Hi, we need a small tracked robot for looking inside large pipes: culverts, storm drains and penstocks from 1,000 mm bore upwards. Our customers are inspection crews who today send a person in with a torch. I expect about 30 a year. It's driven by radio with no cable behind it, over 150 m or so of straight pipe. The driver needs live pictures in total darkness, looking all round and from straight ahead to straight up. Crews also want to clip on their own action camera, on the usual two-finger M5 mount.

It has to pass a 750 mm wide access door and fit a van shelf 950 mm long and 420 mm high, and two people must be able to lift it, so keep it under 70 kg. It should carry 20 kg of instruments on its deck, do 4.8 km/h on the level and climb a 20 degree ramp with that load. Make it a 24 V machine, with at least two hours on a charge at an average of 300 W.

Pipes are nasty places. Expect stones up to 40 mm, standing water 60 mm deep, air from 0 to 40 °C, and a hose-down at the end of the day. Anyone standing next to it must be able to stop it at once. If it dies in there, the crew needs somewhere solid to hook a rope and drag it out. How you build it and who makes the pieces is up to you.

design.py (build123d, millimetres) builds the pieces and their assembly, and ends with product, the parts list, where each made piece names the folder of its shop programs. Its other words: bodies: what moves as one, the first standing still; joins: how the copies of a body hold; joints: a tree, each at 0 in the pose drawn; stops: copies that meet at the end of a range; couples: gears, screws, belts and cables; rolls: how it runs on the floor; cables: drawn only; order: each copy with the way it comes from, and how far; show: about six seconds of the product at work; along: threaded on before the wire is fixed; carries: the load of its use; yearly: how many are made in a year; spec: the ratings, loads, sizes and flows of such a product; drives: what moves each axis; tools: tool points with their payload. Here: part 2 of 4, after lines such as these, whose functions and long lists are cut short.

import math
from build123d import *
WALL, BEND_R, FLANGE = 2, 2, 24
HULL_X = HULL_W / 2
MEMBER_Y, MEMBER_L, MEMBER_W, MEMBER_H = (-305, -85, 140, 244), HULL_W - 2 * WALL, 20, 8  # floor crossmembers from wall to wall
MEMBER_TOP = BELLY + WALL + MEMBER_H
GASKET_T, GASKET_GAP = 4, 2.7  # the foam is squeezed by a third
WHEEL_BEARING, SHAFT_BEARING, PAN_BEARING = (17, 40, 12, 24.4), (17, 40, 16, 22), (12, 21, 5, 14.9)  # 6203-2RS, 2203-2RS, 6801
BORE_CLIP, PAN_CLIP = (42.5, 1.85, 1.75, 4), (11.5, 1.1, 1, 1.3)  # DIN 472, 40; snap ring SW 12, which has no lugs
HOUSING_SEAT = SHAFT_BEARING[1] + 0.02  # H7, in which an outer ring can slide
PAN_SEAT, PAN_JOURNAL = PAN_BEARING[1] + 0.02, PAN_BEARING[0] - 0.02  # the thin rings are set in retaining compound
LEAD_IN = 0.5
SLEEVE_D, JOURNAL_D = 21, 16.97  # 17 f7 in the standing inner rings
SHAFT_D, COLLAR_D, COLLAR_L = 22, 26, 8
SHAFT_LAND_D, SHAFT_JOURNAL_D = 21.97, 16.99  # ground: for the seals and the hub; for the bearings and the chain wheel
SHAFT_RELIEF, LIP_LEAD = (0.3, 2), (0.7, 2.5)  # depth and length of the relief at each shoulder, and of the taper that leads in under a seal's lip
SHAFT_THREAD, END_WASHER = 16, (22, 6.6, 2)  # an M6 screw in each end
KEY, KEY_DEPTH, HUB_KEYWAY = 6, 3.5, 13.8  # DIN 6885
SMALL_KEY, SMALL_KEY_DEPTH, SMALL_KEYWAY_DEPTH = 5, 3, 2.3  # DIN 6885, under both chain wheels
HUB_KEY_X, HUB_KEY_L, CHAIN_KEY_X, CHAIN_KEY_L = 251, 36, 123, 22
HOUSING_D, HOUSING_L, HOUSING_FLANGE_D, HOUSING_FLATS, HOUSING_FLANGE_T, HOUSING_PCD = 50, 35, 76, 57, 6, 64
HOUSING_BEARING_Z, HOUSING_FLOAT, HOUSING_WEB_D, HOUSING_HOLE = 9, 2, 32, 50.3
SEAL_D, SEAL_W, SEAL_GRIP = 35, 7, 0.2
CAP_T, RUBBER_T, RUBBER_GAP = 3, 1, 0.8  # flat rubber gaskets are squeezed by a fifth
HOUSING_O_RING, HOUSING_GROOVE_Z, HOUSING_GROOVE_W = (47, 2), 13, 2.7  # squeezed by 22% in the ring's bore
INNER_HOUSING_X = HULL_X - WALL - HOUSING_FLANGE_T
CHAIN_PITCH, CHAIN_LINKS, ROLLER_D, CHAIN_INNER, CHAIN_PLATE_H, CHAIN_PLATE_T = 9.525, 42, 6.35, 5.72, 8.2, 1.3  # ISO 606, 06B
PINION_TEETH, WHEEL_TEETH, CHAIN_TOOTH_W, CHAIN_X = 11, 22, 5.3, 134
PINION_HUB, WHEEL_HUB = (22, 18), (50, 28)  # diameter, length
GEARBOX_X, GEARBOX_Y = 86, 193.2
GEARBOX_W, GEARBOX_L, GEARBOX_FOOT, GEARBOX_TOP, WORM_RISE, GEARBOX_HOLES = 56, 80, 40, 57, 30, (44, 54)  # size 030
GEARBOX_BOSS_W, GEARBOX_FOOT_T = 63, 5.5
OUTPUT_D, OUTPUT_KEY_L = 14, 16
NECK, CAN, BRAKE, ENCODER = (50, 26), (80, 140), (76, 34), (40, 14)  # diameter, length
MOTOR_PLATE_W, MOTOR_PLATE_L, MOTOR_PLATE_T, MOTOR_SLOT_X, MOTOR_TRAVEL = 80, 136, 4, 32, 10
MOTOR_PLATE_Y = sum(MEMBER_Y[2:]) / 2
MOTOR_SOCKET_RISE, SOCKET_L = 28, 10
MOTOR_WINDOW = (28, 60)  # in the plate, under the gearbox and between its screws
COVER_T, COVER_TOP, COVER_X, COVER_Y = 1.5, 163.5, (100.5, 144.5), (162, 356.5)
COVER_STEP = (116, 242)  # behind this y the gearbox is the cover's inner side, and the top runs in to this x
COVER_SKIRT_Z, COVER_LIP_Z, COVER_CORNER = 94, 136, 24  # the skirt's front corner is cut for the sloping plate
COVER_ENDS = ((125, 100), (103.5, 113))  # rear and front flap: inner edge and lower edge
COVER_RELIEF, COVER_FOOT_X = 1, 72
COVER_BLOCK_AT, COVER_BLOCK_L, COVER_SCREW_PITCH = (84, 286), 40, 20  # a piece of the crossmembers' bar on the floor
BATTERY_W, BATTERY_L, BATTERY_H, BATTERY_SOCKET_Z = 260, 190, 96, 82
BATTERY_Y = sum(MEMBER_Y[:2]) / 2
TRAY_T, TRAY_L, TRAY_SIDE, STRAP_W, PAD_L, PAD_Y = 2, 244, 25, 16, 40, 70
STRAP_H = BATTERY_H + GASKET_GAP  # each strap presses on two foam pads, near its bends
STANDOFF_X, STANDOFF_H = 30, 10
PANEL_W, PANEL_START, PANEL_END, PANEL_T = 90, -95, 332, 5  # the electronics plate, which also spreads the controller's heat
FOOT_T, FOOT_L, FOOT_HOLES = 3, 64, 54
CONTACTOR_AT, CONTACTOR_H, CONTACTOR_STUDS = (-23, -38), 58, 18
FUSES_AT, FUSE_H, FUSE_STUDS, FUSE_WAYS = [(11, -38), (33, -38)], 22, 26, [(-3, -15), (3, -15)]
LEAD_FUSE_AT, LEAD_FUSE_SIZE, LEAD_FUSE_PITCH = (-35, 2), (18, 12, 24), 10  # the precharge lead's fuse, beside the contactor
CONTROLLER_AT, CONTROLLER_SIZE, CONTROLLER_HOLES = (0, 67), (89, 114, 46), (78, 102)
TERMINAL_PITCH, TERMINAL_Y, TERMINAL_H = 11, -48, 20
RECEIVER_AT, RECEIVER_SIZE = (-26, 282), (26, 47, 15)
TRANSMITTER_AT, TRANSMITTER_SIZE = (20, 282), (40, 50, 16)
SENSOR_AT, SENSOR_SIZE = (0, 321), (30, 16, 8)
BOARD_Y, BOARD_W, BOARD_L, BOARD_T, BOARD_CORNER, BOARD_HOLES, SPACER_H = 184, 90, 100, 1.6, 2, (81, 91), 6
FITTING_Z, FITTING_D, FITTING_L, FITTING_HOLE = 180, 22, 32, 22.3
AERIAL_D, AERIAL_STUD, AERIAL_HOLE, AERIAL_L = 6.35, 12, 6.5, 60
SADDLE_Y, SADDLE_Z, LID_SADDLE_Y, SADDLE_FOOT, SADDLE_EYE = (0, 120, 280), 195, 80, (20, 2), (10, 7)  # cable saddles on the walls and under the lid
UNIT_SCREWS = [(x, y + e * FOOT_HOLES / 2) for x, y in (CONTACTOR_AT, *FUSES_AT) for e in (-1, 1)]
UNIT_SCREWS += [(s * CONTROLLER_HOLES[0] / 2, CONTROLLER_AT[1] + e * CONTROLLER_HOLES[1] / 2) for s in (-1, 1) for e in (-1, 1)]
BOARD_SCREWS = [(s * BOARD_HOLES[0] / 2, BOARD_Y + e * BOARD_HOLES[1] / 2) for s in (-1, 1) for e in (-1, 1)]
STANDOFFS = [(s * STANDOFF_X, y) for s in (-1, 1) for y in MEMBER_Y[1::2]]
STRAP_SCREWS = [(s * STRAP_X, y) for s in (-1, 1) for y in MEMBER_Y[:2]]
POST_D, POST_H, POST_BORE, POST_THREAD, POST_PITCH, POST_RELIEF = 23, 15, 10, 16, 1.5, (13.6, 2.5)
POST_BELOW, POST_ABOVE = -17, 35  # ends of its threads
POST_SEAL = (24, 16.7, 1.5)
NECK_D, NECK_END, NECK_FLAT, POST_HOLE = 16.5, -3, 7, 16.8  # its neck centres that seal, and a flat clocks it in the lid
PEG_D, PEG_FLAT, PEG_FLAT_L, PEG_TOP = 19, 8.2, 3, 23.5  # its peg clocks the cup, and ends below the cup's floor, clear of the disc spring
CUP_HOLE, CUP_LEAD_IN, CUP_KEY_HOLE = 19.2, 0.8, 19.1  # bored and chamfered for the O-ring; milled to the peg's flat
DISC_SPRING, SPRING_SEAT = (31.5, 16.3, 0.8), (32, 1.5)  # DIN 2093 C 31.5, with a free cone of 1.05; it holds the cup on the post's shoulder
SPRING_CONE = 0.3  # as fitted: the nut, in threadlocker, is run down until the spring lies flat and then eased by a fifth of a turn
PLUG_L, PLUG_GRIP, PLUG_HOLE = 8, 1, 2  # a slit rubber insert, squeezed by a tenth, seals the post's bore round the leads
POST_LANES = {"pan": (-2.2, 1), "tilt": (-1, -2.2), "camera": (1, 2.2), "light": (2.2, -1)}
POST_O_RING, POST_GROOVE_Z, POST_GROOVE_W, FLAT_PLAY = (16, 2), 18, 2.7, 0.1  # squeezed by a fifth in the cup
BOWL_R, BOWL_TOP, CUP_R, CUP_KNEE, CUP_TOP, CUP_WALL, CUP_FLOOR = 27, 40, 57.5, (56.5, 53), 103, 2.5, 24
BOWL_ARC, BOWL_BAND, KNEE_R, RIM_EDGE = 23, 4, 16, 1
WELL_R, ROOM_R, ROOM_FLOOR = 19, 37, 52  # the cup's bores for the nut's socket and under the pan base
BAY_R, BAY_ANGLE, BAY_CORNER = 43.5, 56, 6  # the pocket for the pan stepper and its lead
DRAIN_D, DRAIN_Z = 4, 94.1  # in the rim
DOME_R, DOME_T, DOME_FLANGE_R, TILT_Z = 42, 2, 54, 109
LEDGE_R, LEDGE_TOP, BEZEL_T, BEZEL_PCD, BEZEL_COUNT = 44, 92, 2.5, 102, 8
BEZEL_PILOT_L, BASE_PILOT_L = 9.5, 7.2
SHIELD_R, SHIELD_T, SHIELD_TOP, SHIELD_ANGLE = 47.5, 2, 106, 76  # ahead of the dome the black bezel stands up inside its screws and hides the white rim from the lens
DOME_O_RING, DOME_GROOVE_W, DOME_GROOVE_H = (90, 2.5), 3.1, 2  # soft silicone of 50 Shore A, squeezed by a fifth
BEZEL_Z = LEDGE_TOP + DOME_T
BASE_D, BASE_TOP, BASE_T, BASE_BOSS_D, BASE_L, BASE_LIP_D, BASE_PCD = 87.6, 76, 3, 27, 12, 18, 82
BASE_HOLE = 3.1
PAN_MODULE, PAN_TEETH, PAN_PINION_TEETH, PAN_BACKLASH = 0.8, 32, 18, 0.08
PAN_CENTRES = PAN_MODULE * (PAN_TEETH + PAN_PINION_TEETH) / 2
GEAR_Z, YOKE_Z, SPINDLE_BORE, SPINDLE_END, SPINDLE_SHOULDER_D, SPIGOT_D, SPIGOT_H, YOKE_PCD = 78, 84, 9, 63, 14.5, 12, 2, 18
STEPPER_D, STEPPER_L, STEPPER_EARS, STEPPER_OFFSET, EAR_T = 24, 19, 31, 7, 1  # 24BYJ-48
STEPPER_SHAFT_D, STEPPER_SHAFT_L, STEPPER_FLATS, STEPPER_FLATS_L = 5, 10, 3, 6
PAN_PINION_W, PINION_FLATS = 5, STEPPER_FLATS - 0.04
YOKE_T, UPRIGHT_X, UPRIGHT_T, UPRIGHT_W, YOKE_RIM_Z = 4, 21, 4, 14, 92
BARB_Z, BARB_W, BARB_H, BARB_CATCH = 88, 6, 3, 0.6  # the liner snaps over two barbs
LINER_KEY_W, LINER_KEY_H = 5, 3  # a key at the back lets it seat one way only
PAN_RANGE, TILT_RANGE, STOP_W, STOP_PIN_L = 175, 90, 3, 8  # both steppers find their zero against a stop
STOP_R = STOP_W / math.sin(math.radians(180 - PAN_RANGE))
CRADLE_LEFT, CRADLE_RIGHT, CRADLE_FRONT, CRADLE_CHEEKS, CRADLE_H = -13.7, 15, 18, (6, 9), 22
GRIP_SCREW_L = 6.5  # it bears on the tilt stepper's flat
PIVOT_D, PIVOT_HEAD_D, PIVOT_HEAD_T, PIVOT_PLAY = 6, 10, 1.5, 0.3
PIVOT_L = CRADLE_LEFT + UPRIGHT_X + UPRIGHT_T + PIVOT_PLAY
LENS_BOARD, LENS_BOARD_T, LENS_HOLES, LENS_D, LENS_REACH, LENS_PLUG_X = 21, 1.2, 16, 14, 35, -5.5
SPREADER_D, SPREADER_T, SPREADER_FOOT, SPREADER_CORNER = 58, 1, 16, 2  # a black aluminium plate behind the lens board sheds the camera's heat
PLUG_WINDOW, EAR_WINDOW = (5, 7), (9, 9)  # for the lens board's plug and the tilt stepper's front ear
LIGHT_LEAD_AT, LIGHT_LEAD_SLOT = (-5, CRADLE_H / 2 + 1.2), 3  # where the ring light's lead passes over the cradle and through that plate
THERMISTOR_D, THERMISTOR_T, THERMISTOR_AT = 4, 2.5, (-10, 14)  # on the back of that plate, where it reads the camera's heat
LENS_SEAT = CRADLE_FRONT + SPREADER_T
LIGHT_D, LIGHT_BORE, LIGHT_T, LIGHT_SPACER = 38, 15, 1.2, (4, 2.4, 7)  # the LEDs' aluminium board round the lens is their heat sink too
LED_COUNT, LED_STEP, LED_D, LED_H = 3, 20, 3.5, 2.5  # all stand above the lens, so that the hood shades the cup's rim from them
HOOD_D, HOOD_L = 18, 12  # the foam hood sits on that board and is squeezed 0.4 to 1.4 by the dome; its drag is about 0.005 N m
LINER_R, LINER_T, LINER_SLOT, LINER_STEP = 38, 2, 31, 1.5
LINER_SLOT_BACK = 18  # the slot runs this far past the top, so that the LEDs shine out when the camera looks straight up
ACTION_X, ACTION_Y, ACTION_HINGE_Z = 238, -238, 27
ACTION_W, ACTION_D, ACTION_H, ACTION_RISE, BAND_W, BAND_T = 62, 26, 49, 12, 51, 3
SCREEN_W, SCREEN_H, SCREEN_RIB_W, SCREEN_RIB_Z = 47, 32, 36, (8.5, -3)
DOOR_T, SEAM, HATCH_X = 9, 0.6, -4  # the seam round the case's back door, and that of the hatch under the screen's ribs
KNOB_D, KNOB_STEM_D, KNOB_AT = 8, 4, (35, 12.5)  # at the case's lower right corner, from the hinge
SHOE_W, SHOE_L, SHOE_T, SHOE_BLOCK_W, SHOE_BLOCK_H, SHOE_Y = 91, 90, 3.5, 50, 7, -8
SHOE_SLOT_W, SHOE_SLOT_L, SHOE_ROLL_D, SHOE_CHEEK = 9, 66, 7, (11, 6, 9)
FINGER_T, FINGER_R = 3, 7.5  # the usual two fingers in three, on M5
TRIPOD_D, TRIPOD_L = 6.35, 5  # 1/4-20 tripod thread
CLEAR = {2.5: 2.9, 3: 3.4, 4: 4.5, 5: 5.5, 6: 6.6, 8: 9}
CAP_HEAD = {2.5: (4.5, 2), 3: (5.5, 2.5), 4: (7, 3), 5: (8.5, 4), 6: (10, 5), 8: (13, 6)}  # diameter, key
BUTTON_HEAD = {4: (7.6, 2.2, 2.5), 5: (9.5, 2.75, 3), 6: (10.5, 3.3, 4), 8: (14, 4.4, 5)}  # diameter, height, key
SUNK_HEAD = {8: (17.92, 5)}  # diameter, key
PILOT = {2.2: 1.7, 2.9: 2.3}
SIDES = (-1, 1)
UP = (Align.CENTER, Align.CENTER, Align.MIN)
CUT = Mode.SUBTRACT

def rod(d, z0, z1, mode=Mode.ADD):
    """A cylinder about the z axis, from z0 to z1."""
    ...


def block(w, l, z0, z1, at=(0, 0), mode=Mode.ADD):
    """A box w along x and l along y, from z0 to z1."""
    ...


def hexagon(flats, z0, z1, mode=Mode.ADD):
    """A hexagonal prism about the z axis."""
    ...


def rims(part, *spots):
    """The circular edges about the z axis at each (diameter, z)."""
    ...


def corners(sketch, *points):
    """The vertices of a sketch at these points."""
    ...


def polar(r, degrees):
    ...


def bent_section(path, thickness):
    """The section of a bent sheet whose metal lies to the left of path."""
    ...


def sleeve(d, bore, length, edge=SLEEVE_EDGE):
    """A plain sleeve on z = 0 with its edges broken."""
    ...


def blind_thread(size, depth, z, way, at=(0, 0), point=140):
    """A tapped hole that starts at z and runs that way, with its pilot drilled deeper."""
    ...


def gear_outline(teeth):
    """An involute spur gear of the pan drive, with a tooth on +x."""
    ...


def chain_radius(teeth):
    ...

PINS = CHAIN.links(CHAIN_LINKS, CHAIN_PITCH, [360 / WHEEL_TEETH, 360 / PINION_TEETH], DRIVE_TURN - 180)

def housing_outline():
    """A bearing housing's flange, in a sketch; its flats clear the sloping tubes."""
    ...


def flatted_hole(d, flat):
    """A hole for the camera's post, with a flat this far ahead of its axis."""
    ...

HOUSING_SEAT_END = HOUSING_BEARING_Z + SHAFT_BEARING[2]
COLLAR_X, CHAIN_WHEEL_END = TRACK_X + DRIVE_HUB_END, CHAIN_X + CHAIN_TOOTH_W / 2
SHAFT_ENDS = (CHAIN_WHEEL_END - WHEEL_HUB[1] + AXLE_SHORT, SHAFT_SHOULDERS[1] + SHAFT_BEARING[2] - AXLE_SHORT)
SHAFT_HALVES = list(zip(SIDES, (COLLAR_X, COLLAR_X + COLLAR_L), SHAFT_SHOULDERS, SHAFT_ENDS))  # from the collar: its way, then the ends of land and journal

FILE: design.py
KEYWAYS = ((HUB_KEY_X, HUB_KEY_L, KEY, SHAFT_D / 2 - KEY_DEPTH), (CHAIN_KEY_X, CHAIN_KEY_L, SMALL_KEY, SHAFT_BEARING[0] / 2 - SMALL_KEY_DEPTH))  # middle, length, width, floor
CHAIN_SPACER_L = INNER_HOUSING_X + HOUSING_BEARING_Z - CHAIN_WHEEL_END


def make_drive_shaft():
    """z is the distance from the robot's middle. The keyway for the chain wheel lies in the journal, and so passes under the hull's seal."""
    relief, relief_l = SHAFT_RELIEF
    land, journal = SHAFT_LAND_D / 2, SHAFT_JOURNAL_D / 2
    halves = [[(COLLAR_D / 2, collar), (land - relief, collar), (land - relief, collar + way * relief_l), (land, collar + way * relief_l),
               (land, shoulder - way * LIP_LEAD[1]), (land - LIP_LEAD[0], shoulder), (journal - relief, shoulder), (journal - relief, shoulder + way * relief_l),
               (journal, shoulder + way * relief_l), (journal, end), (0, end)] for way, collar, shoulder, end in SHAFT_HALVES]
    with BuildPart() as shaft:
        with BuildSketch(Plane.XZ):
            Polygon(*halves[0][::-1], *halves[1], align=None)
        revolve(axis=Axis.Z)
        chamfer(rims(shaft, *[(SHAFT_JOURNAL_D, z) for z in SHAFT_ENDS]), LEAD_IN)
        for way, z in zip(SIDES, SHAFT_ENDS):
            blind_thread(6, SHAFT_THREAD, z, -way)
        for z, length, width, floor in KEYWAYS:
            with BuildSketch(Plane.YZ.offset(floor)):
                with Locations((0, z)):
                    SlotOverall(length, width, rotation=90)
            extrude(amount=width, mode=CUT)
    return shaft.part


def make_chain_spacer():
    return sleeve(SLEEVE_D, SHAFT_BEARING[0], CHAIN_SPACER_L)


def make_bearing_housing():
    """The bearing goes in from the flange, and the seal faces the track."""
    with BuildPart() as housing:
        with BuildSketch():
            housing_outline()
            with PolarLocations(HOUSING_PCD / 2, 4):
                Circle(CLEAR[5] / 2, mode=CUT)
        extrude(amount=HOUSING_FLANGE_T)
        rod(HOUSING_D, 0, HOUSING_L)
        Hole(HOUSING_WEB_D / 2)
        rod(HOUSING_SEAT, 0, HOUSING_SEAT_END, CUT)
        rod(SEAL_D, HOUSING_L - SEAL_W, HOUSING_L, CUT)
        chamfer(rims(housing, (HOUSING_SEAT, 0), (SEAL_D, HOUSING_L), (HOUSING_D, HOUSING_L)), LEAD_IN)
        rod(BORE_CLIP[0], HOUSING_BEARING_Z - BORE_CLIP[1], HOUSING_BEARING_Z, CUT)
        with BuildSketch(Plane.XZ):  # only the hull's housings get the circlip and the O-ring
            with Locations((HOUSING_O_RING[0] / 2, HOUSING_GROOVE_Z)):
                Rectangle(HOUSING_O_RING[1], HOUSING_GROOVE_W, align=(Align.MIN, Align.CENTER))
        revolve(axis=Axis.Z, mode=CUT)
    return housing.part


def make_housing_cap():
    with BuildPart() as cap:
        with BuildSketch():
            housing_outline()
            with PolarLocations(HOUSING_PCD / 2, 4):
                Circle(CLEAR[5] / 2, mode=CUT)
        extrude(amount=CAP_T)
    return cap.part


def make_cap_gasket():
    with BuildPart() as gasket:
        with BuildSketch():
            housing_outline()
            Circle(HOUSING_SEAT / 2 + 1, mode=CUT)
            with PolarLocations(HOUSING_PCD / 2, 4):
                Circle(CLEAR[5] / 2, mode=CUT)
        extrude(amount=RUBBER_T)
    return gasket.part


def make_shaft_seal():
    """DIN 3760 lip seal. Its open side, on z = 0, faces the water, which presses the lip on the shaft."""
    with BuildPart() as seal:
        with BuildSketch(Plane.XZ):
            bore, outside = SHAFT_D / 2, (SEAL_D + SEAL_GRIP) / 2
            Polygon((outside - 2, 0), (outside, 0), (outside, SEAL_W), (bore + 0.3, SEAL_W), (bore + 1, 4), (bore - 0.15, 2), (bore + 1, 1), (bore + 2.5, 1),
                    (bore + 2.5, SEAL_W - 2), (outside - 2, SEAL_W - 2), align=None)
        revolve(axis=Axis.Z)
    return seal.part


# ---------------------------------------------------------------- gearmotors and chains


def chain_wheel(teeth, hub, bore):
    """A 06B chain wheel with its teeth about z = 0, its hub below them and its keyway on +x."""
    radius, keyway = chain_radius(teeth), bore / 2 + SMALL_KEYWAY_DEPTH
    with BuildPart() as wheel:
        with BuildSketch():
            Circle(radius + 2)
            with PolarLocations(radius, teeth, 180):
                Circle(ROLLER_D / 2 + 0.05, mode=CUT)
                Polygon((-1.4, -2.8), (3, -5.2), (3, 5.2), (-1.4, 2.8), align=None, mode=CUT)
        extrude(amount=CHAIN_TOOTH_W / 2, both=True)
        rod(hub[0], CHAIN_TOOTH_W / 2 - hub[1], 0)
        Hole(bore / 2)
        block(keyway, SMALL_KEY, -hub[1], hub[1], (keyway / 2, 0), CUT)
    return wheel.part


def make_chain_wheel():
    return chain_wheel(WHEEL_TEETH, WHEEL_HUB, SHAFT_BEARING[0])


def make_chain_pinion():
    with BuildPart() as pinion:
        add(chain_wheel(PINION_TEETH, PINION_HUB, OUTPUT_D))
        with Locations(Plane.YZ * Pos(0, -PINION_HUB[1] / 2)):  # set screw opposite the key
            rod(4, -PINION_HUB[0] / 2, 0, CUT)
    return pinion.part


def make_chain():
    pins = [Vector(y, z) for y, z, _ in PINS]
    links = [Location((a + b) / 2, math.degrees(math.atan2((b - a).Y, (b - a).X))) for a, b in zip(pins, pins[1:] + pins[:1])]
    with BuildPart() as chain:
        for layer in (0, 1):  # inner and outer plates
            with BuildSketch(*[Plane.YZ.offset(s * (CHAIN_INNER / 2 + (layer + 0.5) * CHAIN_PLATE_T)) for s in SIDES]):
                with Locations(*links[layer::2]):
                    SlotCenterToCenter(CHAIN_PITCH, CHAIN_PLATE_H - 0.8 * layer)
            extrude(amount=CHAIN_PLATE_T / 2, both=True)
        with BuildSketch(Plane.YZ):
            with Locations(*pins):
                Circle(ROLLER_D / 2)
        extrude(amount=CHAIN_INNER / 2, both=True)
    return chain.part


GEARBOX_SCREWS = [(s * GEARBOX_HOLES[0] / 2, e * GEARBOX_HOLES[1] / 2) for s in SIDES for e in SIDES]


def make_gearbox():
    """The worm gear's case about its output, which lies along x."""
    with BuildPart() as case:
        with BuildSketch(Plane.YZ):
            with Locations((0, (GEARBOX_TOP - GEARBOX_FOOT) / 2)):
                RectangleRounded(GEARBOX_L, GEARBOX_TOP + GEARBOX_FOOT, 5)
        extrude(amount=GEARBOX_W / 2, both=True)
        with Locations(*[(s * 8 * k, 0, GEARBOX_TOP) for s in SIDES for k in (0.5, 1.5, 2.5)]):  # cooling ribs
            Box(4, GEARBOX_L, 8, mode=CUT)
        with Locations(Plane.YZ):
            rod(55, -GEARBOX_BOSS_W / 2, GEARBOX_BOSS_W / 2)
            Hole(OUTPUT_D / 2 + 0.03)
        with Locations(Plane.XZ * Pos(0, WORM_RISE)):
            rod(NECK[0], 0, GEARBOX_L / 2 + NECK[1])
            rod(35, -GEARBOX_L / 2 - 2, 0)
        with Locations(*GEARBOX_SCREWS):
            rod(6.5, -GEARBOX_FOOT, GEARBOX_FOOT_T - GEARBOX_FOOT, CUT)
            block(16, 27, GEARBOX_FOOT_T - GEARBOX_FOOT, 15.5 - GEARBOX_FOOT, mode=CUT)  # the corners are open over the feet
    return case.part


def make_motor():
    """Motor, brake and encoder along z from the gearbox's neck, with their socket on +y."""
    with BuildPart() as motor:
        rod(CAN[0], 0, CAN[1])
        rod(BRAKE[0], CAN[1], CAN[1] + BRAKE[1])
        rod(ENCODER[0], CAN[1] + BRAKE[1], CAN[1] + BRAKE[1] + ENCODER[1])
        fillet(rims(motor, (CAN[0], 0), (BRAKE[0], CAN[1] + BRAKE[1]), (ENCODER[0], CAN[1] + BRAKE[1] + ENCODER[1])), 2)
        with Locations(*[(0, e * (CAN[0] / 2 - 2), CAN[1] - 16) for e in SIDES]):  # brush caps
            Cylinder(8, 6, rotation=(90, 0, 0))
        block(28, 10, CAN[1] + BRAKE[1], CAN[1] + BRAKE[1] + SOCKET_L, (0, MOTOR_SOCKET_RISE))
    return motor.part


OUTPUT_KEY_Z = CHAIN_X + CHAIN_TOOTH_W / 2 - PINION_HUB[1] / 2 - GEARBOX_X


def make_gearbox_shaft():
    with BuildPart() as shaft:
        face = GEARBOX_BOSS_W / 2 + 0.1
        rod(OUTPUT_D, -face, CHAIN_X + CHAIN_TOOTH_W / 2 + 0.5 - GEARBOX_X)
        rod(OUTPUT_D + 6, -face - 2, -face)
        rod(OUTPUT_D + 6, face, OUTPUT_KEY_Z - PINION_HUB[1] / 2)
        with BuildSketch(Plane.YZ.offset(OUTPUT_D / 2 - SMALL_KEY_DEPTH)):
            with Locations((0, OUTPUT_KEY_Z)):
                SlotOverall(OUTPUT_KEY_L, SMALL_KEY, rotation=90)
        extrude(amount=SMALL_KEY, mode=CUT)
    return shaft.part


def make_motor_plate():
    """Its slots let the gearmotor slide to tighten the chain."""
    with BuildPart() as plate:
        with BuildSketch():
            RectangleRounded(MOTOR_PLATE_W, MOTOR_PLATE_L, 5)
            with Locations((0, GEARBOX_Y - MOTOR_PLATE_Y)):
                RectangleRounded(*MOTOR_WINDOW, 10, mode=CUT)
            with GridLocations(2 * MOTOR_SLOT_X, MEMBER_Y[3] - MEMBER_Y[2], 2, 2):
                SlotCenterToCenter(MOTOR_TRAVEL, CLEAR[6], rotation=90, mode=CUT)
            with Locations(*[(x, y + GEARBOX_Y - MOTOR_PLATE_Y) for x, y in GEARBOX_SCREWS]):
                Circle(CLEAR[6] / 2, mode=CUT)
        extrude(amount=MOTOR_PLATE_T)
    return plate.part


COVER_PATH = [(COVER_FOOT_X, MEMBER_TOP), (COVER_X[0], MEMBER_TOP), (COVER_X[0], COVER_TOP), (COVER_X[1], COVER_TOP), (COVER_X[1], COVER_LIP_Z)]  # foot, skirt, top and lip
COVER_SPAN = (COVER_Y[0] + BEND_R + COVER_RELIEF, COVER_Y[1] - BEND_R - COVER_RELIEF)
COVER_FLAP_X = COVER_X[1] - BEND_R - COVER_RELIEF
COVER_FLAPS = [[(COVER_Y[0], COVER_ENDS[0][1]), (COVER_Y[0], COVER_TOP), (COVER_SPAN[0], COVER_TOP)], [(COVER_SPAN[1], COVER_TOP), (COVER_Y[1], COVER_TOP), (COVER_Y[1], COVER_ENDS[1][1])]]
COVER_SCREWS = [(COVER_BLOCK_AT[0], COVER_BLOCK_AT[1] + e * COVER_SCREW_PITCH / 2) for e in SIDES]


def make_right_chain_cover():
    """Folded over the chain and both its wheels, with room for the gearmotor to slide. It lifts off after two screws."""
    rear, front = COVER_SPAN
    foot = [COVER_BLOCK_AT[1] + e * COVER_BLOCK_L / 2 for e in SIDES]
    top = COVER_TOP + COVER_T
    with BuildPart() as cover:
        with BuildSketch(Plane.XZ.offset(-rear)):
            add(bent_section(COVER_PATH, COVER_T))
        extrude(amount=rear - front)
        with BuildSketch(Plane.YZ):
            Polygon((rear, top), (rear, COVER_SKIRT_Z), (foot[0], COVER_SKIRT_Z), (foot[0], MEMBER_TOP), (foot[1], MEMBER_TOP), (foot[1], COVER_SKIRT_Z),
                    (front - COVER_CORNER, COVER_SKIRT_Z), (front, COVER_SKIRT_Z + COVER_CORNER), (front, top), align=None)
        extrude(amount=HULL_X, mode=Mode.INTERSECT)
        with BuildSketch():
            with Locations(COVER_STEP):
                RectangleRounded(GEARBOX_W, 2 * GEARBOX_L, 3, align=(Align.MAX, Align.MAX))
            with Locations(*COVER_SCREWS):
                Circle(CLEAR[5] / 2)
        extrude(amount=top, mode=CUT)
        for path, (x, _) in zip(COVER_FLAPS, COVER_ENDS):
            with BuildSketch(Plane.YZ.offset(x)):
                add(bent_section(path, COVER_T))
            extrude(amount=COVER_FLAP_X - x)
    return cover.part


def make_left_chain_cover():
    return mirror(make_right_chain_cover(), Plane.YZ)


def make_cover_block():
    with BuildPart() as piece:
        Box(COVER_BLOCK_L, MEMBER_W, MEMBER_H)
        with GridLocations(COVER_SCREW_PITCH, 0, 2, 1):
            Hole(2.5)
    return piece.part


# ---------------------------------------------------------------- battery and electrics

TRAY_X = BATTERY_W / 2 + 0.5 + TRAY_T
TRAY_PATH = [(-TRAY_X, TRAY_SIDE), (-TRAY_X, 0), (TRAY_X, 0), (TRAY_X, TRAY_SIDE)]
STRAP_PATH = [(-TRAY_L / 2, 0), (-BATTERY_L / 2, 0), (-BATTERY_L / 2, STRAP_H), (BATTERY_L / 2, STRAP_H), (BATTERY_L / 2, 0), (TRAY_L / 2, 0)]


def make_battery():
    with BuildPart() as battery:
        Box(BATTERY_W, BATTERY_L, BATTERY_H, align=UP)
        fillet(battery.edges(), 4)
        block(46, SOCKET_L, BATTERY_SOCKET_Z - 6, BATTERY_SOCKET_Z + 6, (0, (BATTERY_L + SOCKET_L) / 2))  # keyed sockets for load and charger
    return battery.part


def make_battery_tray():
    with BuildPart() as tray:
        with BuildSketch(Plane.XZ):
            add(bent_section(TRAY_PATH, TRAY_T))
        extrude(amount=TRAY_L / 2, both=True)
        with Locations(*[(x, y - BATTERY_Y) for x, y in STRAP_SCREWS]):
            Hole(CLEAR[6] / 2)
        with GridLocations(2 * STANDOFF_X, MEMBER_Y[1] - MEMBER_Y[0], 2, 2):
            Hole(6)
    return tray.part


def make_battery_strap():
    with BuildPart() as strap:
        with BuildSketch(Plane.YZ):
            add(bent_section(STRAP_PATH, TRAY_T))
        extrude(amount=STRAP_W / 2, both=True)
        with Locations(*[(0, y - BATTERY_Y) for y in MEMBER_Y[:2]]):
            Hole(CLEAR[6] / 2)
    return strap.part


def make_strap_pad():
    with BuildPart() as pad:
        with BuildSketch():
            RectangleRounded(STRAP_W, PAD_L, 3)
        extrude(amount=GASKET_T)
    return pad.part


def make_electronics_plate():
    with BuildPart() as plate:
        with BuildSketch():
            with Locations((0, (PANEL_START + PANEL_END) / 2)):
                RectangleRounded(PANEL_W, PANEL_END - PANEL_START, 5)
            with Locations(*STANDOFFS):
                Circle(CLEAR[4] / 2, mode=CUT)
            with Locations(*UNIT_SCREWS, *BOARD_SCREWS):
                Circle(1.5, mode=CUT)
        extrude(amount=PANEL_T)
    return plate.part


def make_control_board():
    with BuildPart() as board:
        with BuildSketch():
            RectangleRounded(BOARD_W, BOARD_L, BOARD_CORNER)
            with GridLocations(*BOARD_HOLES, 2, 2):
                Circle(1.6, mode=CUT)
        extrude(amount=BOARD_T)
    return board.part


def unit_foot(width):
    """The foot of a contactor or fuse holder, with two screw holes."""
    block(width, FOOT_L, 0, FOOT_T)
    with GridLocations(0, FOOT_HOLES, 1, 2):
        Hole(CLEAR[3] / 2)


def make_contactor():
    with BuildPart() as contactor:
        unit_foot(40)
        rod(38, 0, CONTACTOR_H - 10)
        block(12, 8, 20, 30, (0, 20))  # the coil's socket
        with GridLocations(0, CONTACTOR_STUDS, 1, 2):
            terminal_stud(CONTACTOR_H - 10, CONTACTOR_H)
    return contactor.part


def terminal_stud(z0, z1):
    """A terminal stud with its nut."""
    rod(10, z0, (z0 + z1) / 2)
    rod(5, z0, z1)


def make_fuse_holder():
    with BuildPart() as holder:
        unit_foot(20)
        block(18, FUSE_STUDS + 16, 0, FUSE_H - 8)
        block(12, 12, 0, FUSE_H - 2)  # the bolt-down fuse
        with GridLocations(0, FUSE_STUDS, 1, 2):
            terminal_stud(FUSE_H - 8, FUSE_H)
    return holder.part


def make_fuse_block():
    """Two blade fuses on one feed."""
    with BuildPart() as holder:
        unit_foot(20)
        block(18, FUSE_STUDS + 16, 0, FUSE_H - 8)
        with GridLocations(8, 0, 2, 1):
            block(4, 11, 0, FUSE_H)
        with Locations((0, FUSE_STUDS / 2)):
            terminal_stud(FUSE_H - 8, FUSE_H)
        with Locations(*FUSE_WAYS):
            rod(4, 0, FUSE_H)
    return holder.part


def make_precharge_fuse():
    """An in-line holder for a mini blade fuse; both leads leave at its top."""
    w, l, h = LEAD_FUSE_SIZE
    with BuildPart() as holder:
        block(w, l, 0, h - 4)
        fillet(holder.edges().filter_by(Axis.Z), 2)
        with GridLocations(LEAD_FUSE_PITCH, 0, 2, 1):
            rod(5, 0, h)
    return holder.part


def make_cable_saddle():
    """The cables run along y; its strap opens to take them."""
    (foot, foot_t), (w, h) = SADDLE_FOOT, SADDLE_EYE
    with BuildPart() as saddle:
        block(w + 3, 6, 0, foot_t + h + 1.5)
        fillet(saddle.edges().filter_by(Axis.Y).group_by(Axis.Z)[-1], 1.5)
        block(w, 6, foot_t, foot_t + h, mode=CUT)
        block(foot, foot, 0, foot_t)
    return saddle.part


def make_motor_controller():
    w, l, h = CONTROLLER_SIZE
    with BuildPart() as controller:
        block(w, l, 0, FOOT_T)
        with GridLocations(*CONTROLLER_HOLES, 2, 2):
            Hole(CLEAR[3] / 2)
        block(w, 72, 0, h - 12, (0, 3))
        with GridLocations(8, 0, 10, 1):  # heat sink fins
            block(5, 72, 14, h, (0, 3), CUT)
        block(40, 40, h - 12, h, (0, 3))  # fan
        with Locations((0, 3)):
            rod(36, h - 3, h, CUT)
            rod(16, h - 3, h)
        block(6 * TERMINAL_PITCH, 14, 0, TERMINAL_H - 3, (0, TERMINAL_Y))
        with Locations((0, TERMINAL_Y)), GridLocations(TERMINAL_PITCH, 0, 6, 1):
            rod(7, 0, TERMINAL_H)
        block(22, 8, 0, TERMINAL_H - 6, (0, -TERMINAL_Y))  # signal terminals
    return controller.part


def small_case(size):
    """A boxed module with a keyed socket on top."""
    with BuildPart() as case:
        Box(*size[:2], size[2] - 3, align=UP)
        fillet(case.edges().filter_by(Axis.Z), 2)
        block(12, 6, 0, size[2], (0, 4 - size[1] / 2))
    return case.part


def make_receiver():
    return small_case(RECEIVER_SIZE)


def make_video_transmitter():
    return small_case(TRANSMITTER_SIZE)


def make_tilt_sensor():
    return small_case(SENSOR_SIZE)


def fitting_body(head_d, head_h):
    """A fitting for a 22 mm panel hole: its head on z = 0, its thread and plug behind."""
    rod(head_d, 0, head_h)
    rod(FITTING_D, -14, 0)
    rod(18, -FITTING_L, 0)


def make_stop_button():
    with BuildPart() as button:
        fitting_body(26, 3)
        rod(16, 0, 10)
        rod(32, 10, 20)
        fillet(rims(button, (32, 20)), 6)
    return button.part


def make_main_switch():
    with BuildPart() as switch:
        fitting_body(26, 3)
        rod(18, 0, 6)
        block(5, 17, 6, 16)
    return switch.part


def make_charge_socket():
    with BuildPart() as socket:
        fitting_body(27, 3)
        rod(23, 0, 14)  # its screw cap
        chamfer(rims(socket, (23, 14)), 1.5)
    return socket.part


def make_lamp():
    with BuildPart() as lamp:
        fitting_body(36, 12)
        chamfer(rims(lamp, (36, 12)), 1)
        rod(30, 0, 14)  # its lens
        fillet(rims(lamp, (30, 14)), 1.9)
    return lamp.part


def make_breather():
    """Its membrane lets the hull breathe, and its valve lets out the gas of a failed cell."""
    with BuildPart() as breather:
        rod(FITTING_D, -14, 0)
        hexagon(27, 0, 4)
        rod(26, 4, 12)
        fillet(rims(breather, (26, 12)), 2)
        with PolarLocations(13, 8):  # ports under its cap
            block(6, 5, 5, 8, mode=CUT)
    return breather.part


def make_aerial():
    with BuildPart() as aerial:
        rod(AERIAL_D, -AERIAL_STUD, 0)
        rod(13, 0, 8)
        rod(8, 0, AERIAL_L)
        fillet(rims(aerial, (8, AERIAL_L)), 3)
    return aerial.part

# ---------------------------------------------------------------- dome camera

POST_FLATS = ((NECK_FLAT, POST_BELOW, 0.5), (PEG_FLAT, CUP_FLOOR - PEG_FLAT_L - 0.5, PEG_TOP))  # distance from the axis, and both ends
BASE_SCREWS = [polar(BASE_PCD / 2, a) for a in (90, 210, 330)]
BEZEL_SCREWS = [polar(BEZEL_PCD / 2, 360 * (k + 0.5) / BEZEL_COUNT) for k in range(BEZEL_COUNT)]
PAN_MOTOR_SCREWS = [(s * STEPPER_EARS / 2, -PAN_CENTRES - STEPPER_OFFSET) for s in SIDES]
YOKE_SCREWS = [(0, e * YOKE_PCD / 2) for e in SIDES]
LENS_SCREWS = [(e * LENS_HOLES / 2, e * LENS_HOLES / 2) for e in SIDES]
PAN_SEAT_Z = BASE_TOP - 2 * PAN_BEARING[2]
GRIP = Pos(UPRIGHT_X + UPRIGHT_T / 2 + 0.5, 0, TILT_Z) * Rot(90, 0, 0)


def make_camera_post():
    with BuildPart() as post:
        rod(POST_D, POST_SEAL[2], POST_H)
        rod(NECK_D, NECK_END, POST_H)
        rod(PEG_D, POST_H, PEG_TOP)
        rod(POST_RELIEF[0], POST_BELOW, POST_ABOVE)
        rod(POST_THREAD, POST_BELOW, NECK_END - POST_RELIEF[1])
        rod(POST_THREAD, PEG_TOP + POST_RELIEF[1], POST_ABOVE)
        Hole(POST_BORE / 2)
        chamfer(rims(post, (POST_THREAD, POST_BELOW), (POST_THREAD, POST_ABOVE)), 1)
        chamfer(rims(post, (POST_BORE, POST_BELOW), (POST_BORE, POST_ABOVE)), LEAD_IN)
        chamfer(rims(post, (NECK_D, NECK_END), (PEG_D, PEG_TOP)), 0.25)
        with BuildSketch(Plane.XZ):
            with Locations((POST_O_RING[0] / 2, POST_GROOVE_Z)):
                Rectangle(POST_O_RING[1], POST_GROOVE_W, align=(Align.MIN, Align.CENTER))
        revolve(axis=Axis.Z, mode=CUT)
        for flat, z0, z1 in POST_FLATS:
            block(POST_D, 4, z0, z1, (0, flat + 2), CUT)
    return post.part


def make_disc_spring():
    """As fitted: the nut bears on the edge of its bore, and its rim presses on the cup's floor, on z = 0."""
    outside, bore, thickness = DISC_SPRING
    underside = [(bore / 2, SPRING_CONE), (outside / 2, -0.1)]
    with BuildPart() as spring:
        with BuildSketch(Plane.XZ):
            Polygon(*underside, *[(r, z + thickness) for r, z in underside[::-1]], align=None)
        revolve(axis=Axis.Z)
    return spring.part


def make_post_plug():
    with BuildPart() as plug:
        rod(POST_BORE + PLUG_GRIP, 0, PLUG_L)
        chamfer(plug.edges().filter_by(GeomType.CIRCLE), LEAD_IN)
        with Locations(*POST_LANES.values()):
            Hole(PLUG_HOLE / 2)
    return plug.part


CUP_FOOT, CUP_RIM = (POST_D / 2 + 1, POST_H), [(CUP_R, CUP_TOP), (CUP_R - CUP_WALL, CUP_TOP)]
CUP_ROOM = [(CUP_R - CUP_WALL, LEDGE_TOP), (LEDGE_R, LEDGE_TOP), (LEDGE_R, BASE_TOP - BASE_T), (ROOM_R, BASE_TOP - BASE_T), (ROOM_R, ROOM_FLOOR), (WELL_R, BOWL_TOP + 1),
            (WELL_R, CUP_FLOOR + SPRING_SEAT[1]), (SPRING_SEAT[0] / 2, CUP_FLOOR + SPRING_SEAT[1]), (SPRING_SEAT[0] / 2, CUP_FLOOR)]  # from the rim down to the floor


def cup_section():
    """Half the section of the cup, without the hole for the post."""
    with BuildSketch() as section:
        with BuildLine():
            RadiusArc(CUP_FOOT, (BOWL_R, BOWL_TOP - BOWL_BAND), -BOWL_ARC)
            Polyline((BOWL_R, BOWL_TOP - BOWL_BAND), (BOWL_R, BOWL_TOP), CUP_KNEE, *CUP_RIM, *CUP_ROOM, (0, CUP_FLOOR), (0, POST_H), CUP_FOOT)
        make_face()
        fillet(corners(section, CUP_KNEE), KNEE_R)
        fillet(corners(section, *CUP_RIM), RIM_EDGE)
    return section.sketch


def sector(inner, outer, middle, angle):
    """A part of a ring, this many degrees wide about that direction."""
    with BuildSketch() as arc:
        Circle(outer)
        Circle(inner, mode=CUT)
        Polygon((0, 0), *[polar(2 * outer, middle + e * angle / 2) for e in SIDES], align=None, mode=Mode.INTERSECT)
    return arc.sketch


def stepper_bay():
    with BuildSketch() as bay:
        with BuildLine() as middle:
            CenterArc((0, 0), BAY_R - BAY_CORNER, -90 - BAY_ANGLE / 2, BAY_ANGLE)
        SlotArc(middle.edge(), 2 * BAY_CORNER)
    return bay.sketch


def make_camera_cup():
    """Turned from solid white acetal, which is tight without a coat. The O-rings, the post's shoulder and the disc spring all bear on machined faces."""
    with BuildPart() as cup:
        with BuildSketch(Plane.XZ):
            add(cup_section())
            with Locations((DOME_O_RING[0] / 2, LEDGE_TOP)):
                Rectangle(DOME_GROOVE_W, DOME_GROOVE_H, align=(Align.MIN, Align.MAX), mode=CUT)
        revolve(axis=Axis.Z)
        rod(CUP_HOLE, POST_H, CUP_FLOOR - PEG_FLAT_L, CUT)
        chamfer(rims(cup, (CUP_HOLE, POST_H)), CUP_LEAD_IN)
        with BuildSketch(Plane.XY.offset(CUP_FLOOR)):
            add(flatted_hole(CUP_KEY_HOLE, PEG_FLAT))
        extrude(amount=-PEG_FLAT_L, mode=CUT)
        with BuildSketch(Plane.XY.offset(ROOM_FLOOR)):
            add(stepper_bay())
        extrude(amount=BASE_TOP - ROOM_FLOOR, mode=CUT)
        for face_z, length, spots in ((BASE_TOP - BASE_T, BASE_PILOT_L, BASE_SCREWS), (LEDGE_TOP, BEZEL_PILOT_L, BEZEL_SCREWS)):
            with Locations(*spots):
                rod(PILOT[2.9], face_z - length, face_z, CUT)
        with Locations(Plane.XZ * Pos(0, DRAIN_Z)):
            rod(DRAIN_D, -CUP_R, -DOME_FLANGE_R, CUT)
    return cup.part


def dome_ring(bore, thickness):
    """A ring as wide as the dome's flange, with its screw holes."""
    with BuildPart() as ring:
        add(sleeve(2 * DOME_FLANGE_R, bore, thickness, 0))
        with Locations(*BEZEL_SCREWS):
            Hole(1.6)
    return ring.part


def make_bezel():
    with BuildPart() as bezel:
        add(dome_ring(2 * DOME_R + 0.6, BEZEL_T))
        chamfer(rims(bezel, (2 * DOME_R + 0.6, 0)), LEAD_IN)
        with BuildSketch():
            add(sector(SHIELD_R - SHIELD_T, SHIELD_R, 90, SHIELD_ANGLE))
        extrude(amount=SHIELD_TOP - BEZEL_Z)
    return bezel.part


def bubble(radius, wall, foot):
    """Half the section of a hemisphere about the tilt axis, on a skirt down to foot."""
    with BuildSketch() as section:
        with Locations((0, TILT_Z)):
            Circle(radius)
            Circle(radius - wall, mode=CUT)
            Rectangle(radius, radius, align=(Align.MIN, Align.MIN), mode=Mode.INTERSECT)
        with Locations((radius, TILT_Z)):
            Rectangle(wall, TILT_Z - foot, align=(Align.MAX, Align.MAX))
    return section.sketch


def make_dome():
    with BuildPart() as dome:
        with BuildSketch(Plane.XZ):
            add(bubble(DOME_R, DOME_T, BEZEL_Z))
        revolve(axis=Axis.Z)
        with Locations((0, 0, BEZEL_Z - DOME_T)):
            add(dome_ring(2 * (DOME_R - DOME_T), DOME_T))
    return dome.part


def make_dome_liner():
    """The black hood that pans with the camera; the lens and its light look through its slot."""
    with BuildPart() as liner:
        with BuildSketch(Plane.XZ):
            add(bubble(LINER_R, LINER_T, YOKE_Z + LINER_STEP))
        revolve(axis=Axis.Z)
        with BuildSketch(Plane.YZ):
            with Locations((-LINER_SLOT_BACK, TILT_Z - LINER_SLOT / 2)):
                Rectangle(2 * LINER_R, 2 * LINER_R, align=(Align.MIN, Align.MIN))
        extrude(amount=LINER_SLOT / 2, both=True, mode=CUT)
        block(2 * LINER_R, BARB_W + 0.4, BARB_Z - 0.1, BARB_Z + BARB_H + 0.2, mode=CUT)
        block(LINER_KEY_W + 0.6, LINER_R, YOKE_Z, YOKE_Z + LINER_STEP + LINER_KEY_H + 0.3, (0, -LINER_R), CUT)
    return liner.part


def make_pan_base():
    with BuildPart() as base:
        rod(BASE_D, BASE_TOP - BASE_T, BASE_TOP)
        rod(BASE_BOSS_D, BASE_TOP - BASE_L, BASE_TOP)
        Hole(BASE_LIP_D / 2)
        rod(PAN_SEAT, PAN_SEAT_Z, BASE_TOP, CUT)
        chamfer(rims(base, (PAN_SEAT, BASE_TOP), (BASE_D, BASE_TOP), (BASE_BOSS_D, BASE_TOP - BASE_L)), LEAD_IN)
        with Locations(*BASE_SCREWS):
            Hole(BASE_HOLE / 2)
        with Locations((0, -STOP_R)):  # for the stop pin
            Hole(STOP_W / 2 + 0.05)
        with Locations(*PAN_MOTOR_SCREWS):
            Hole(1.5)
        with Locations((0, -PAN_CENTRES)):  # centres the stepper by its boss
            Hole(4.5)
    return base.part


def make_pan_spindle():
    """The hollow spindle with the pan gear cut on it."""
    with BuildPart() as spindle:
        with BuildSketch(Plane.XY.offset(GEAR_Z)):
            add(gear_outline(PAN_TEETH))
        extrude(amount=YOKE_Z - GEAR_Z)
        rod(SPIGOT_D, YOKE_Z, YOKE_Z + SPIGOT_H)
        rod(SPINDLE_SHOULDER_D, BASE_TOP, GEAR_Z)
        rod(PAN_JOURNAL, PAN_SEAT_Z, BASE_TOP)
        rod(PAN_CLIP[0], SPINDLE_END, PAN_SEAT_Z)
        rod(PAN_JOURNAL, SPINDLE_END, PAN_SEAT_Z - PAN_CLIP[1])
        rod(SPINDLE_BORE, SPINDLE_END, YOKE_Z + SPIGOT_H, CUT)
        chamfer(rims(spindle, (PAN_JOURNAL, SPINDLE_END), (SPIGOT_D, YOKE_Z + SPIGOT_H), (SPINDLE_BORE, SPINDLE_END), (SPINDLE_BORE, YOKE_Z + SPIGOT_H)), 0.3)
        with Locations(*YOKE_SCREWS):
            rod(2.5, GEAR_Z, YOKE_Z, CUT)
    return spindle.part


def make_pan_pinion():
    """It is pressed on the flats of the stepper's shaft, and the yoke above keeps it there."""
    with BuildPart() as pinion:
        with BuildSketch():
            add(gear_outline(PAN_PINION_TEETH))
            Rectangle(PINION_FLATS, STEPPER_SHAFT_D, mode=CUT)
        extrude(amount=PAN_PINION_W)
    return pinion.part


def make_pan_yoke():
    rim_r = LINER_R - LINER_T - 0.2
    with BuildPart() as yoke:
        rod(2 * LINER_R, YOKE_Z, YOKE_Z + LINER_STEP)
        rod(2 * rim_r, YOKE_Z, YOKE_RIM_Z)
        chamfer(rims(yoke, (2 * rim_r, YOKE_RIM_Z)), LEAD_IN)
        with BuildSketch(Plane.XZ):
            tip = LINER_R - LINER_T + BARB_CATCH
            Polygon((-tip, BARB_Z), (tip, BARB_Z), (rim_r - 0.2, BARB_Z + BARB_H), (0.2 - rim_r, BARB_Z + BARB_H), align=None)
        extrude(amount=BARB_W / 2, both=True)
        block(LINER_KEY_W, 2 * LINER_T, YOKE_Z, YOKE_Z + LINER_STEP + LINER_KEY_H, (0, LINER_T + 0.2 - LINER_R))
        rod(2 * rim_r - 6, YOKE_Z + YOKE_T, TILT_Z, CUT)
        with BuildSketch(Plane.YZ.offset(UPRIGHT_X), Plane.YZ.offset(-UPRIGHT_X - UPRIGHT_T)):
            with Locations((0, TILT_Z)):
                Circle(UPRIGHT_W / 2)
            Polygon((-UPRIGHT_W, YOKE_Z), (UPRIGHT_W, YOKE_Z), (UPRIGHT_W / 2, TILT_Z), (-UPRIGHT_W / 2, TILT_Z), align=None)
        extrude(amount=UPRIGHT_T)
        block(STOP_W, 6, GEAR_Z + 0.5, YOKE_Z, (0, STOP_R - 0.5))  # meets the pan stop pin
        block(6, 4, YOKE_Z, TILT_Z - CRADLE_H / 2, (0, CRADLE_FRONT - 2.5))  # the cradle rests on it when level
        with Locations(GRIP):
            rod(6, 0, STEPPER_FLATS / 2 + GRIP_SCREW_L - 0.5)
            rod(PILOT[2.2], 0, 2 * UPRIGHT_W, CUT)
        with Locations(Plane.YZ * Pos(0, TILT_Z)):
            block(STEPPER_FLATS + PIVOT_PLAY, STEPPER_SHAFT_D + PIVOT_PLAY, 0, LINER_R, mode=CUT)  # holds the tilt stepper's shaft
            rod(PIVOT_D + PIVOT_PLAY, -LINER_R, 0, CUT)
        rod(SPIGOT_D + 0.2, YOKE_Z, YOKE_Z + YOKE_T, CUT)
        with Locations(*YOKE_SCREWS):
            rod(CLEAR[2.5], YOKE_Z, YOKE_Z + YOKE_T, CUT)
    return yoke.part


def make_tilt_cradle():
    """About the tilt axis; the stepper sits in its right cheek, the lens board on its front."""
    front_t = CRADLE_FRONT - STEPPER_D / 2 - 0.5
    with BuildPart() as cradle:
        with BuildSketch(Plane.YZ.offset(CRADLE_RIGHT - CRADLE_CHEEKS[1])):
            with Locations((0, STEPPER_OFFSET)):
                Circle(STEPPER_D / 2 + 3.5)
                SlotCenterToCenter(STEPPER_EARS, 8)
            with Locations((CRADLE_FRONT, 0)):
                Rectangle(CRADLE_FRONT, CRADLE_H, align=(Align.MAX, Align.CENTER))
        extrude(amount=CRADLE_CHEEKS[1])
        with BuildSketch(Plane.YZ.offset(CRADLE_LEFT)):
            Circle(UPRIGHT_W / 2)
            Polygon((0, -UPRIGHT_W / 2), (CRADLE_FRONT, -CRADLE_H / 2), (CRADLE_FRONT, CRADLE_H / 2), (0, UPRIGHT_W / 2), align=None)
        extrude(amount=CRADLE_CHEEKS[0])
        block(CRADLE_RIGHT - CRADLE_LEFT, front_t, -CRADLE_H / 2, CRADLE_H / 2, ((CRADLE_RIGHT + CRADLE_LEFT) / 2, CRADLE_FRONT - front_t / 2))
        with Locations(Plane.YZ):
            rod(PILOT[2.9], CRADLE_LEFT, 0, CUT)
            with Locations((0, STEPPER_OFFSET)):
                rod(STEPPER_D + 0.4, 0, CRADLE_RIGHT, CUT)
                block(13, STEPPER_D, 0, CRADLE_RIGHT, (0, STEPPER_D / 2), CUT)
                with GridLocations(STEPPER_EARS, 0, 2, 1):
                    rod(PILOT[2.9], CRADLE_RIGHT - CRADLE_CHEEKS[1], CRADLE_RIGHT, CUT)
        with Locations(Plane.XZ):
            with Locations(*[(-x, z) for x, z in LENS_SCREWS]):
                rod(PILOT[2.2], -CRADLE_FRONT, front_t - CRADLE_FRONT, CUT)
            block(*PLUG_WINDOW, -CRADLE_FRONT, front_t - CRADLE_FRONT, (LENS_PLUG_X, 0), CUT)  # for the lens board's plug
            block(LENS_BOARD + 1, 2 * CRADLE_H, -2 * CRADLE_FRONT, -CRADLE_FRONT, mode=CUT)  # its seat
    return cradle.part


def make_tilt_pivot():
    with BuildPart() as pivot:
        rod(PIVOT_D, 0, PIVOT_L)
        rod(PIVOT_HEAD_D, PIVOT_L, PIVOT_L + PIVOT_HEAD_T)
        Hole(1.5)
        chamfer(rims(pivot, (PIVOT_D, 0)), 0.3)
    return pivot.part


def make_stepper():
    """A geared stepper's case below z = 0, about its shaft; its leads leave on +y."""
    with BuildPart() as stepper:
        with Locations((0, STEPPER_OFFSET)):
            rod(STEPPER_D, -STEPPER_L, 0)
            block(12, 6, -STEPPER_L + 2, 0, (0, STEPPER_D / 2))
        with BuildSketch():
            with Locations((0, STEPPER_OFFSET)):
                SlotCenterToCenter(STEPPER_EARS, 6)
                with GridLocations(STEPPER_EARS, 0, 2, 1):
                    Circle(1.6, mode=CUT)
        extrude(amount=-EAR_T)
        rod(8.9, 0, 1.5)
        rod(STEPPER_SHAFT_D + 0.06, -6, 1.5, CUT)
    return stepper.part


def make_stepper_shaft():
    with BuildPart() as shaft:
        rod(STEPPER_SHAFT_D, -5.9, STEPPER_SHAFT_L)
        for e in SIDES:
            block(2, STEPPER_SHAFT_D, STEPPER_SHAFT_L - STEPPER_FLATS_L, STEPPER_SHAFT_L, (e * (STEPPER_FLATS / 2 + 1), 0), CUT)
    return shaft.part


def make_heat_spreader():
    """The lens board's screws clamp it on the cradle. The board lies on it with a thin insulating thermal film between them, which is left out"""
    with BuildPart() as spreader:
        with BuildSketch() as outline:
            Circle(SPREADER_D / 2)
            with Locations((0, -SPREADER_FOOT)):
                Rectangle(SPREADER_D, SPREADER_D, align=(Align.CENTER, Align.MAX), mode=CUT)
            fillet(outline.vertices().group_by(Axis.Y)[0], SPREADER_CORNER)
            with Locations((-LENS_PLUG_X, 0)):
                Rectangle(*PLUG_WINDOW, mode=CUT)
            with Locations((-CRADLE_RIGHT, STEPPER_OFFSET)):
                Rectangle(*EAR_WINDOW, mode=CUT)
            with Locations((-LIGHT_LEAD_AT[0], LIGHT_LEAD_AT[1] + SPREADER_D / 2)):
                SlotCenterToCenter(SPREADER_D, LIGHT_LEAD_SLOT, rotation=90, mode=CUT)
        extrude(amount=SPREADER_T)
        with Locations(*LENS_SCREWS):
            Hole(1.2)
    return spreader.part


def make_thermistor():
    with BuildPart() as thermistor:
        rod(THERMISTOR_D, 0, THERMISTOR_T)
        fillet(rims(thermistor, (THERMISTOR_D, THERMISTOR_T)), 1)
    return thermistor.part


def make_camera_module():
    """The lens board on z = 0, its lens along z."""
    reach = LENS_REACH - LENS_SEAT
    with BuildPart() as module:
        block(LENS_BOARD, LENS_BOARD, 0, LENS_BOARD_T)
        with Locations(*LENS_SCREWS):
            Hole(1.2)
        block(4, 6, -3, 0, (-LENS_PLUG_X, 0))
        rod(LENS_D, 0, 8)
        rod(LENS_D - 2, 0, reach - 4)
        rod(LENS_D, reach - 4, reach)
        rod(LENS_D - 4, reach - 0.8, reach, CUT)
    return module.part


def make_ring_light():
    """Its board on z = 0; the lens board's screws hold it."""
    with BuildPart() as light:
        add(sleeve(LIGHT_D, LIGHT_BORE, LIGHT_T, 0))
        with Locations(*LENS_SCREWS):
            Hole(1.2)
        with PolarLocations(HOOD_D / 2 + LED_D / 2 + 0.5, LED_COUNT, 90 - LED_STEP * (LED_COUNT - 1) / 2, LED_STEP * LED_COUNT):
            rod(LED_D, 0, LIGHT_T + LED_H)
    return light.part


def make_lens_hood():
    return sleeve(HOOD_D, LENS_D - 0.4, HOOD_L, 0)


# ---------------------------------------------------------------- action camera

ACTION_MIDDLE = ACTION_RISE + BAND_T + ACTION_H / 2  # above its hinge
ACTION_LENS_AT = (-12, ACTION_MIDDLE + 7)
KNOB = Pos(KNOB_AT[0], 0, KNOB_AT[1]) * Rot(0, -45, 0)


def make_action_camera():
    """The green case, about its hinge."""
    with BuildPart() as case:
        with Locations((0, 0, ACTION_MIDDLE)):
            Box(ACTION_W, ACTION_D, ACTION_H)
        fillet(case.edges().filter_by(Axis.Y), 6)
        fillet(case.faces().filter_by(Axis.Y).edges(), 2.5)
        with BuildSketch(Plane.XZ.offset(ACTION_D / 2 - DOOR_T)):
            with Locations((0, ACTION_MIDDLE)):
                Rectangle(ACTION_W, ACTION_H)
                RectangleRounded(ACTION_W - 2 * SEAM, ACTION_H - 2 * SEAM, 6 - SEAM, mode=CUT)
        extrude(amount=SEAM, mode=CUT)
        with BuildSketch(Plane.YZ):  # the bands over top and bottom
            with Locations((0, ACTION_MIDDLE)):
                RectangleRounded(ACTION_D + BAND_T, ACTION_H + 2 * BAND_T, 3)
                Rectangle(ACTION_D + BAND_T, ACTION_H - 6, mode=CUT)
        extrude(amount=BAND_W / 2, both=True)
        with Locations(Plane.XZ):
            block(SCREEN_W, SCREEN_H, ACTION_D / 2 - 2, ACTION_D, (0, ACTION_MIDDLE), CUT)
        with Locations(Plane.YZ * Pos(0, ACTION_MIDDLE - 4)):  # side button
            rod(8, 0, ACTION_W / 2 + 1.5)
        rod(TRIPOD_D, ACTION_RISE, ACTION_RISE + TRIPOD_L + 2, CUT)
        with Locations(KNOB):
            rod(KNOB_STEM_D, 0, 1.5 * KNOB_D, CUT)
    return case.part


def make_action_screen():
    with BuildPart() as screen:
        with Locations(Plane.XZ):
            block(SCREEN_W, SCREEN_H, ACTION_D / 2 - 2, ACTION_D / 2 - 0.8, (0, ACTION_MIDDLE))
            for z in SCREEN_RIB_Z:
                block(SCREEN_RIB_W, 1.5, ACTION_D / 2 - 2, ACTION_D / 2, (0, ACTION_MIDDLE + z))
            hatch_h = SCREEN_H / 2 + SCREEN_RIB_Z[1] - 1
            block(SEAM, hatch_h, ACTION_D / 2 - 0.8 - SEAM, ACTION_D / 2, (HATCH_X, ACTION_MIDDLE + (hatch_h - SCREEN_H) / 2), CUT)
    return screen.part


def make_action_knob():
    with BuildPart() as knob:
        rod(KNOB_D, -KNOB_D / 2, KNOB_D / 2)
        fillet(knob.edges().filter_by(GeomType.CIRCLE), 3)
        rod(KNOB_STEM_D, 0, 1.5 * KNOB_D)
    return knob.part


def make_action_lens():
    with BuildPart() as lens:
        with Locations(Plane.XZ * Pos(*ACTION_LENS_AT)):
            rod(22, -ACTION_D / 2 - 5, -ACTION_D / 2)
            rod(14, -ACTION_D / 2 - 5, -ACTION_D / 2 - 4, CUT)
    return lens.part


def fingers(places, reach):
    """Hinge fingers about the x axis, which run from there to z = reach."""
    with BuildSketch(*[Plane.YZ.offset(k * FINGER_T) for k in places]) as plan:
        Circle(FINGER_R)
        with Locations((0, reach / 2)):
            Rectangle(2 * FINGER_R, abs(reach))
        Circle(2.6, mode=CUT)
    extrude(plan.sketch, FINGER_T / 2, both=True)


def make_action_fingers():
    with BuildPart() as piece:
        fingers((-1, 1), ACTION_RISE - 1.5)
        block(5 * FINGER_T, 2 * FINGER_R, ACTION_RISE - 1.5, ACTION_RISE)
        rod(TRIPOD_D, ACTION_RISE, ACTION_RISE + TRIPOD_L)
    return piece.part


def make_action_buckle():
    """About the hinge; it slides into the foot from the rear."""
    floor = SHOE_BLOCK_H - ACTION_HINGE_Z
    with BuildPart() as buckle:
        fingers((-2, 0, 2), -FINGER_R - 2)
        block(5 * FINGER_T + 2, 2 * FINGER_R + 6, floor, -FINGER_R - 2)
        with BuildSketch(Plane.XY.offset(floor)):
            with Locations((0, SHOE_Y - 2)):
                RectangleRounded(18, 50, 2)
                with GridLocations(30, 0, 2, 1):  # its two spring catches
                    RectangleRounded(5, 38, 2)
                with Locations((0, 17)):
                    RectangleRounded(35, 8, 2)
        extrude(amount=5)
    return buckle.part


def make_action_foot():
    with BuildPart() as foot:
        with BuildSketch():
            RectangleRounded(SHOE_W, SHOE_L, 5)
            with GridLocations((SHOE_W + SHOE_BLOCK_W) / 2, 0, 2, 1):  # strap slots
                RectangleRounded(SHOE_SLOT_W, SHOE_SLOT_L, 3, mode=CUT)
        extrude(amount=SHOE_T)
        with Locations((SHOE_ROLL_D / 2 + 0.5 - SHOE_W / 2, 0, SHOE_ROLL_D / 2 + 0.5)):  # the left slot's bar is a roll
            Cylinder(SHOE_ROLL_D / 2, SHOE_SLOT_L, rotation=(90, 0, 0))
        with BuildSketch(Plane.XZ.offset(-SHOE_SLOT_L / 2)) as cheek:  # the raised cheek at its far end
            with Locations((-SHOE_W / 2, 0)):
                Rectangle(SHOE_CHEEK[0], SHOE_CHEEK[2], align=(Align.MIN, Align.MIN))
            fillet(cheek.vertices().group_by(Axis.Y)[-1], 2)
        extrude(amount=-SHOE_CHEEK[1])
        with BuildSketch(Plane.YZ) as ridge:
            Rectangle(SHOE_L, SHOE_BLOCK_H, align=(Align.CENTER, Align.MIN))
            fillet(ridge.vertices().group_by(Axis.Y)[-1], 3)
        extrude(amount=SHOE_BLOCK_W / 2, both=True)
    return foot.part


def make_thumbscrew():
    with BuildPart() as screw:
        rod(5, -5 * FINGER_T - 5, 0)
        rod(9, 0, 22)
        rod(15, 22, 31)
        with PolarLocations(9, 6):
            rod(5, 22, 31, CUT)
    return screw.part


# ---------------------------------------------------------------- standard parts


def make_cap_screw(d, length):
    head, key = CAP_HEAD[d]
    with BuildPart() as screw:
        rod(d, -length, 0)
        rod(head, 0, d)
        chamfer(rims(screw, (head, d), (d, -length)), d / 12)
        hexagon(key, 0.45 * d, d, CUT)
    return screw.part


def domed_screw(d, length, head, height):
    """A shank under a domed head."""
    with BuildSketch(Plane.XZ) as section:
        with BuildLine():
            Polyline((0.2 * head, height), (0, height), (0, -length), (d / 2, -length), (d / 2, 0), (head / 2, 0), (head / 2, 0.2 * height))
            RadiusArc((head / 2, 0.2 * height), (0.2 * head, height), -0.6 * head)
        make_face()
    revolve(section.sketch, Axis.Z)


def make_button_screw(d, length):
    head, height, key = BUTTON_HEAD[d]
    with BuildPart() as screw:
        domed_screw(d, length, head, height)
        hexagon(key, 0.4 * height, height, CUT)
    return screw.part


def make_sunk_screw(d, length):
    head, key = SUNK_HEAD[d]
    with BuildPart() as screw:
        rod(d, -length, 0)
        Cone(d / 2, head / 2, (head - d) / 2, align=(Align.CENTER, Align.CENTER, Align.MAX))
        hexagon(key, -d / 2, 0, CUT)
    return screw.part
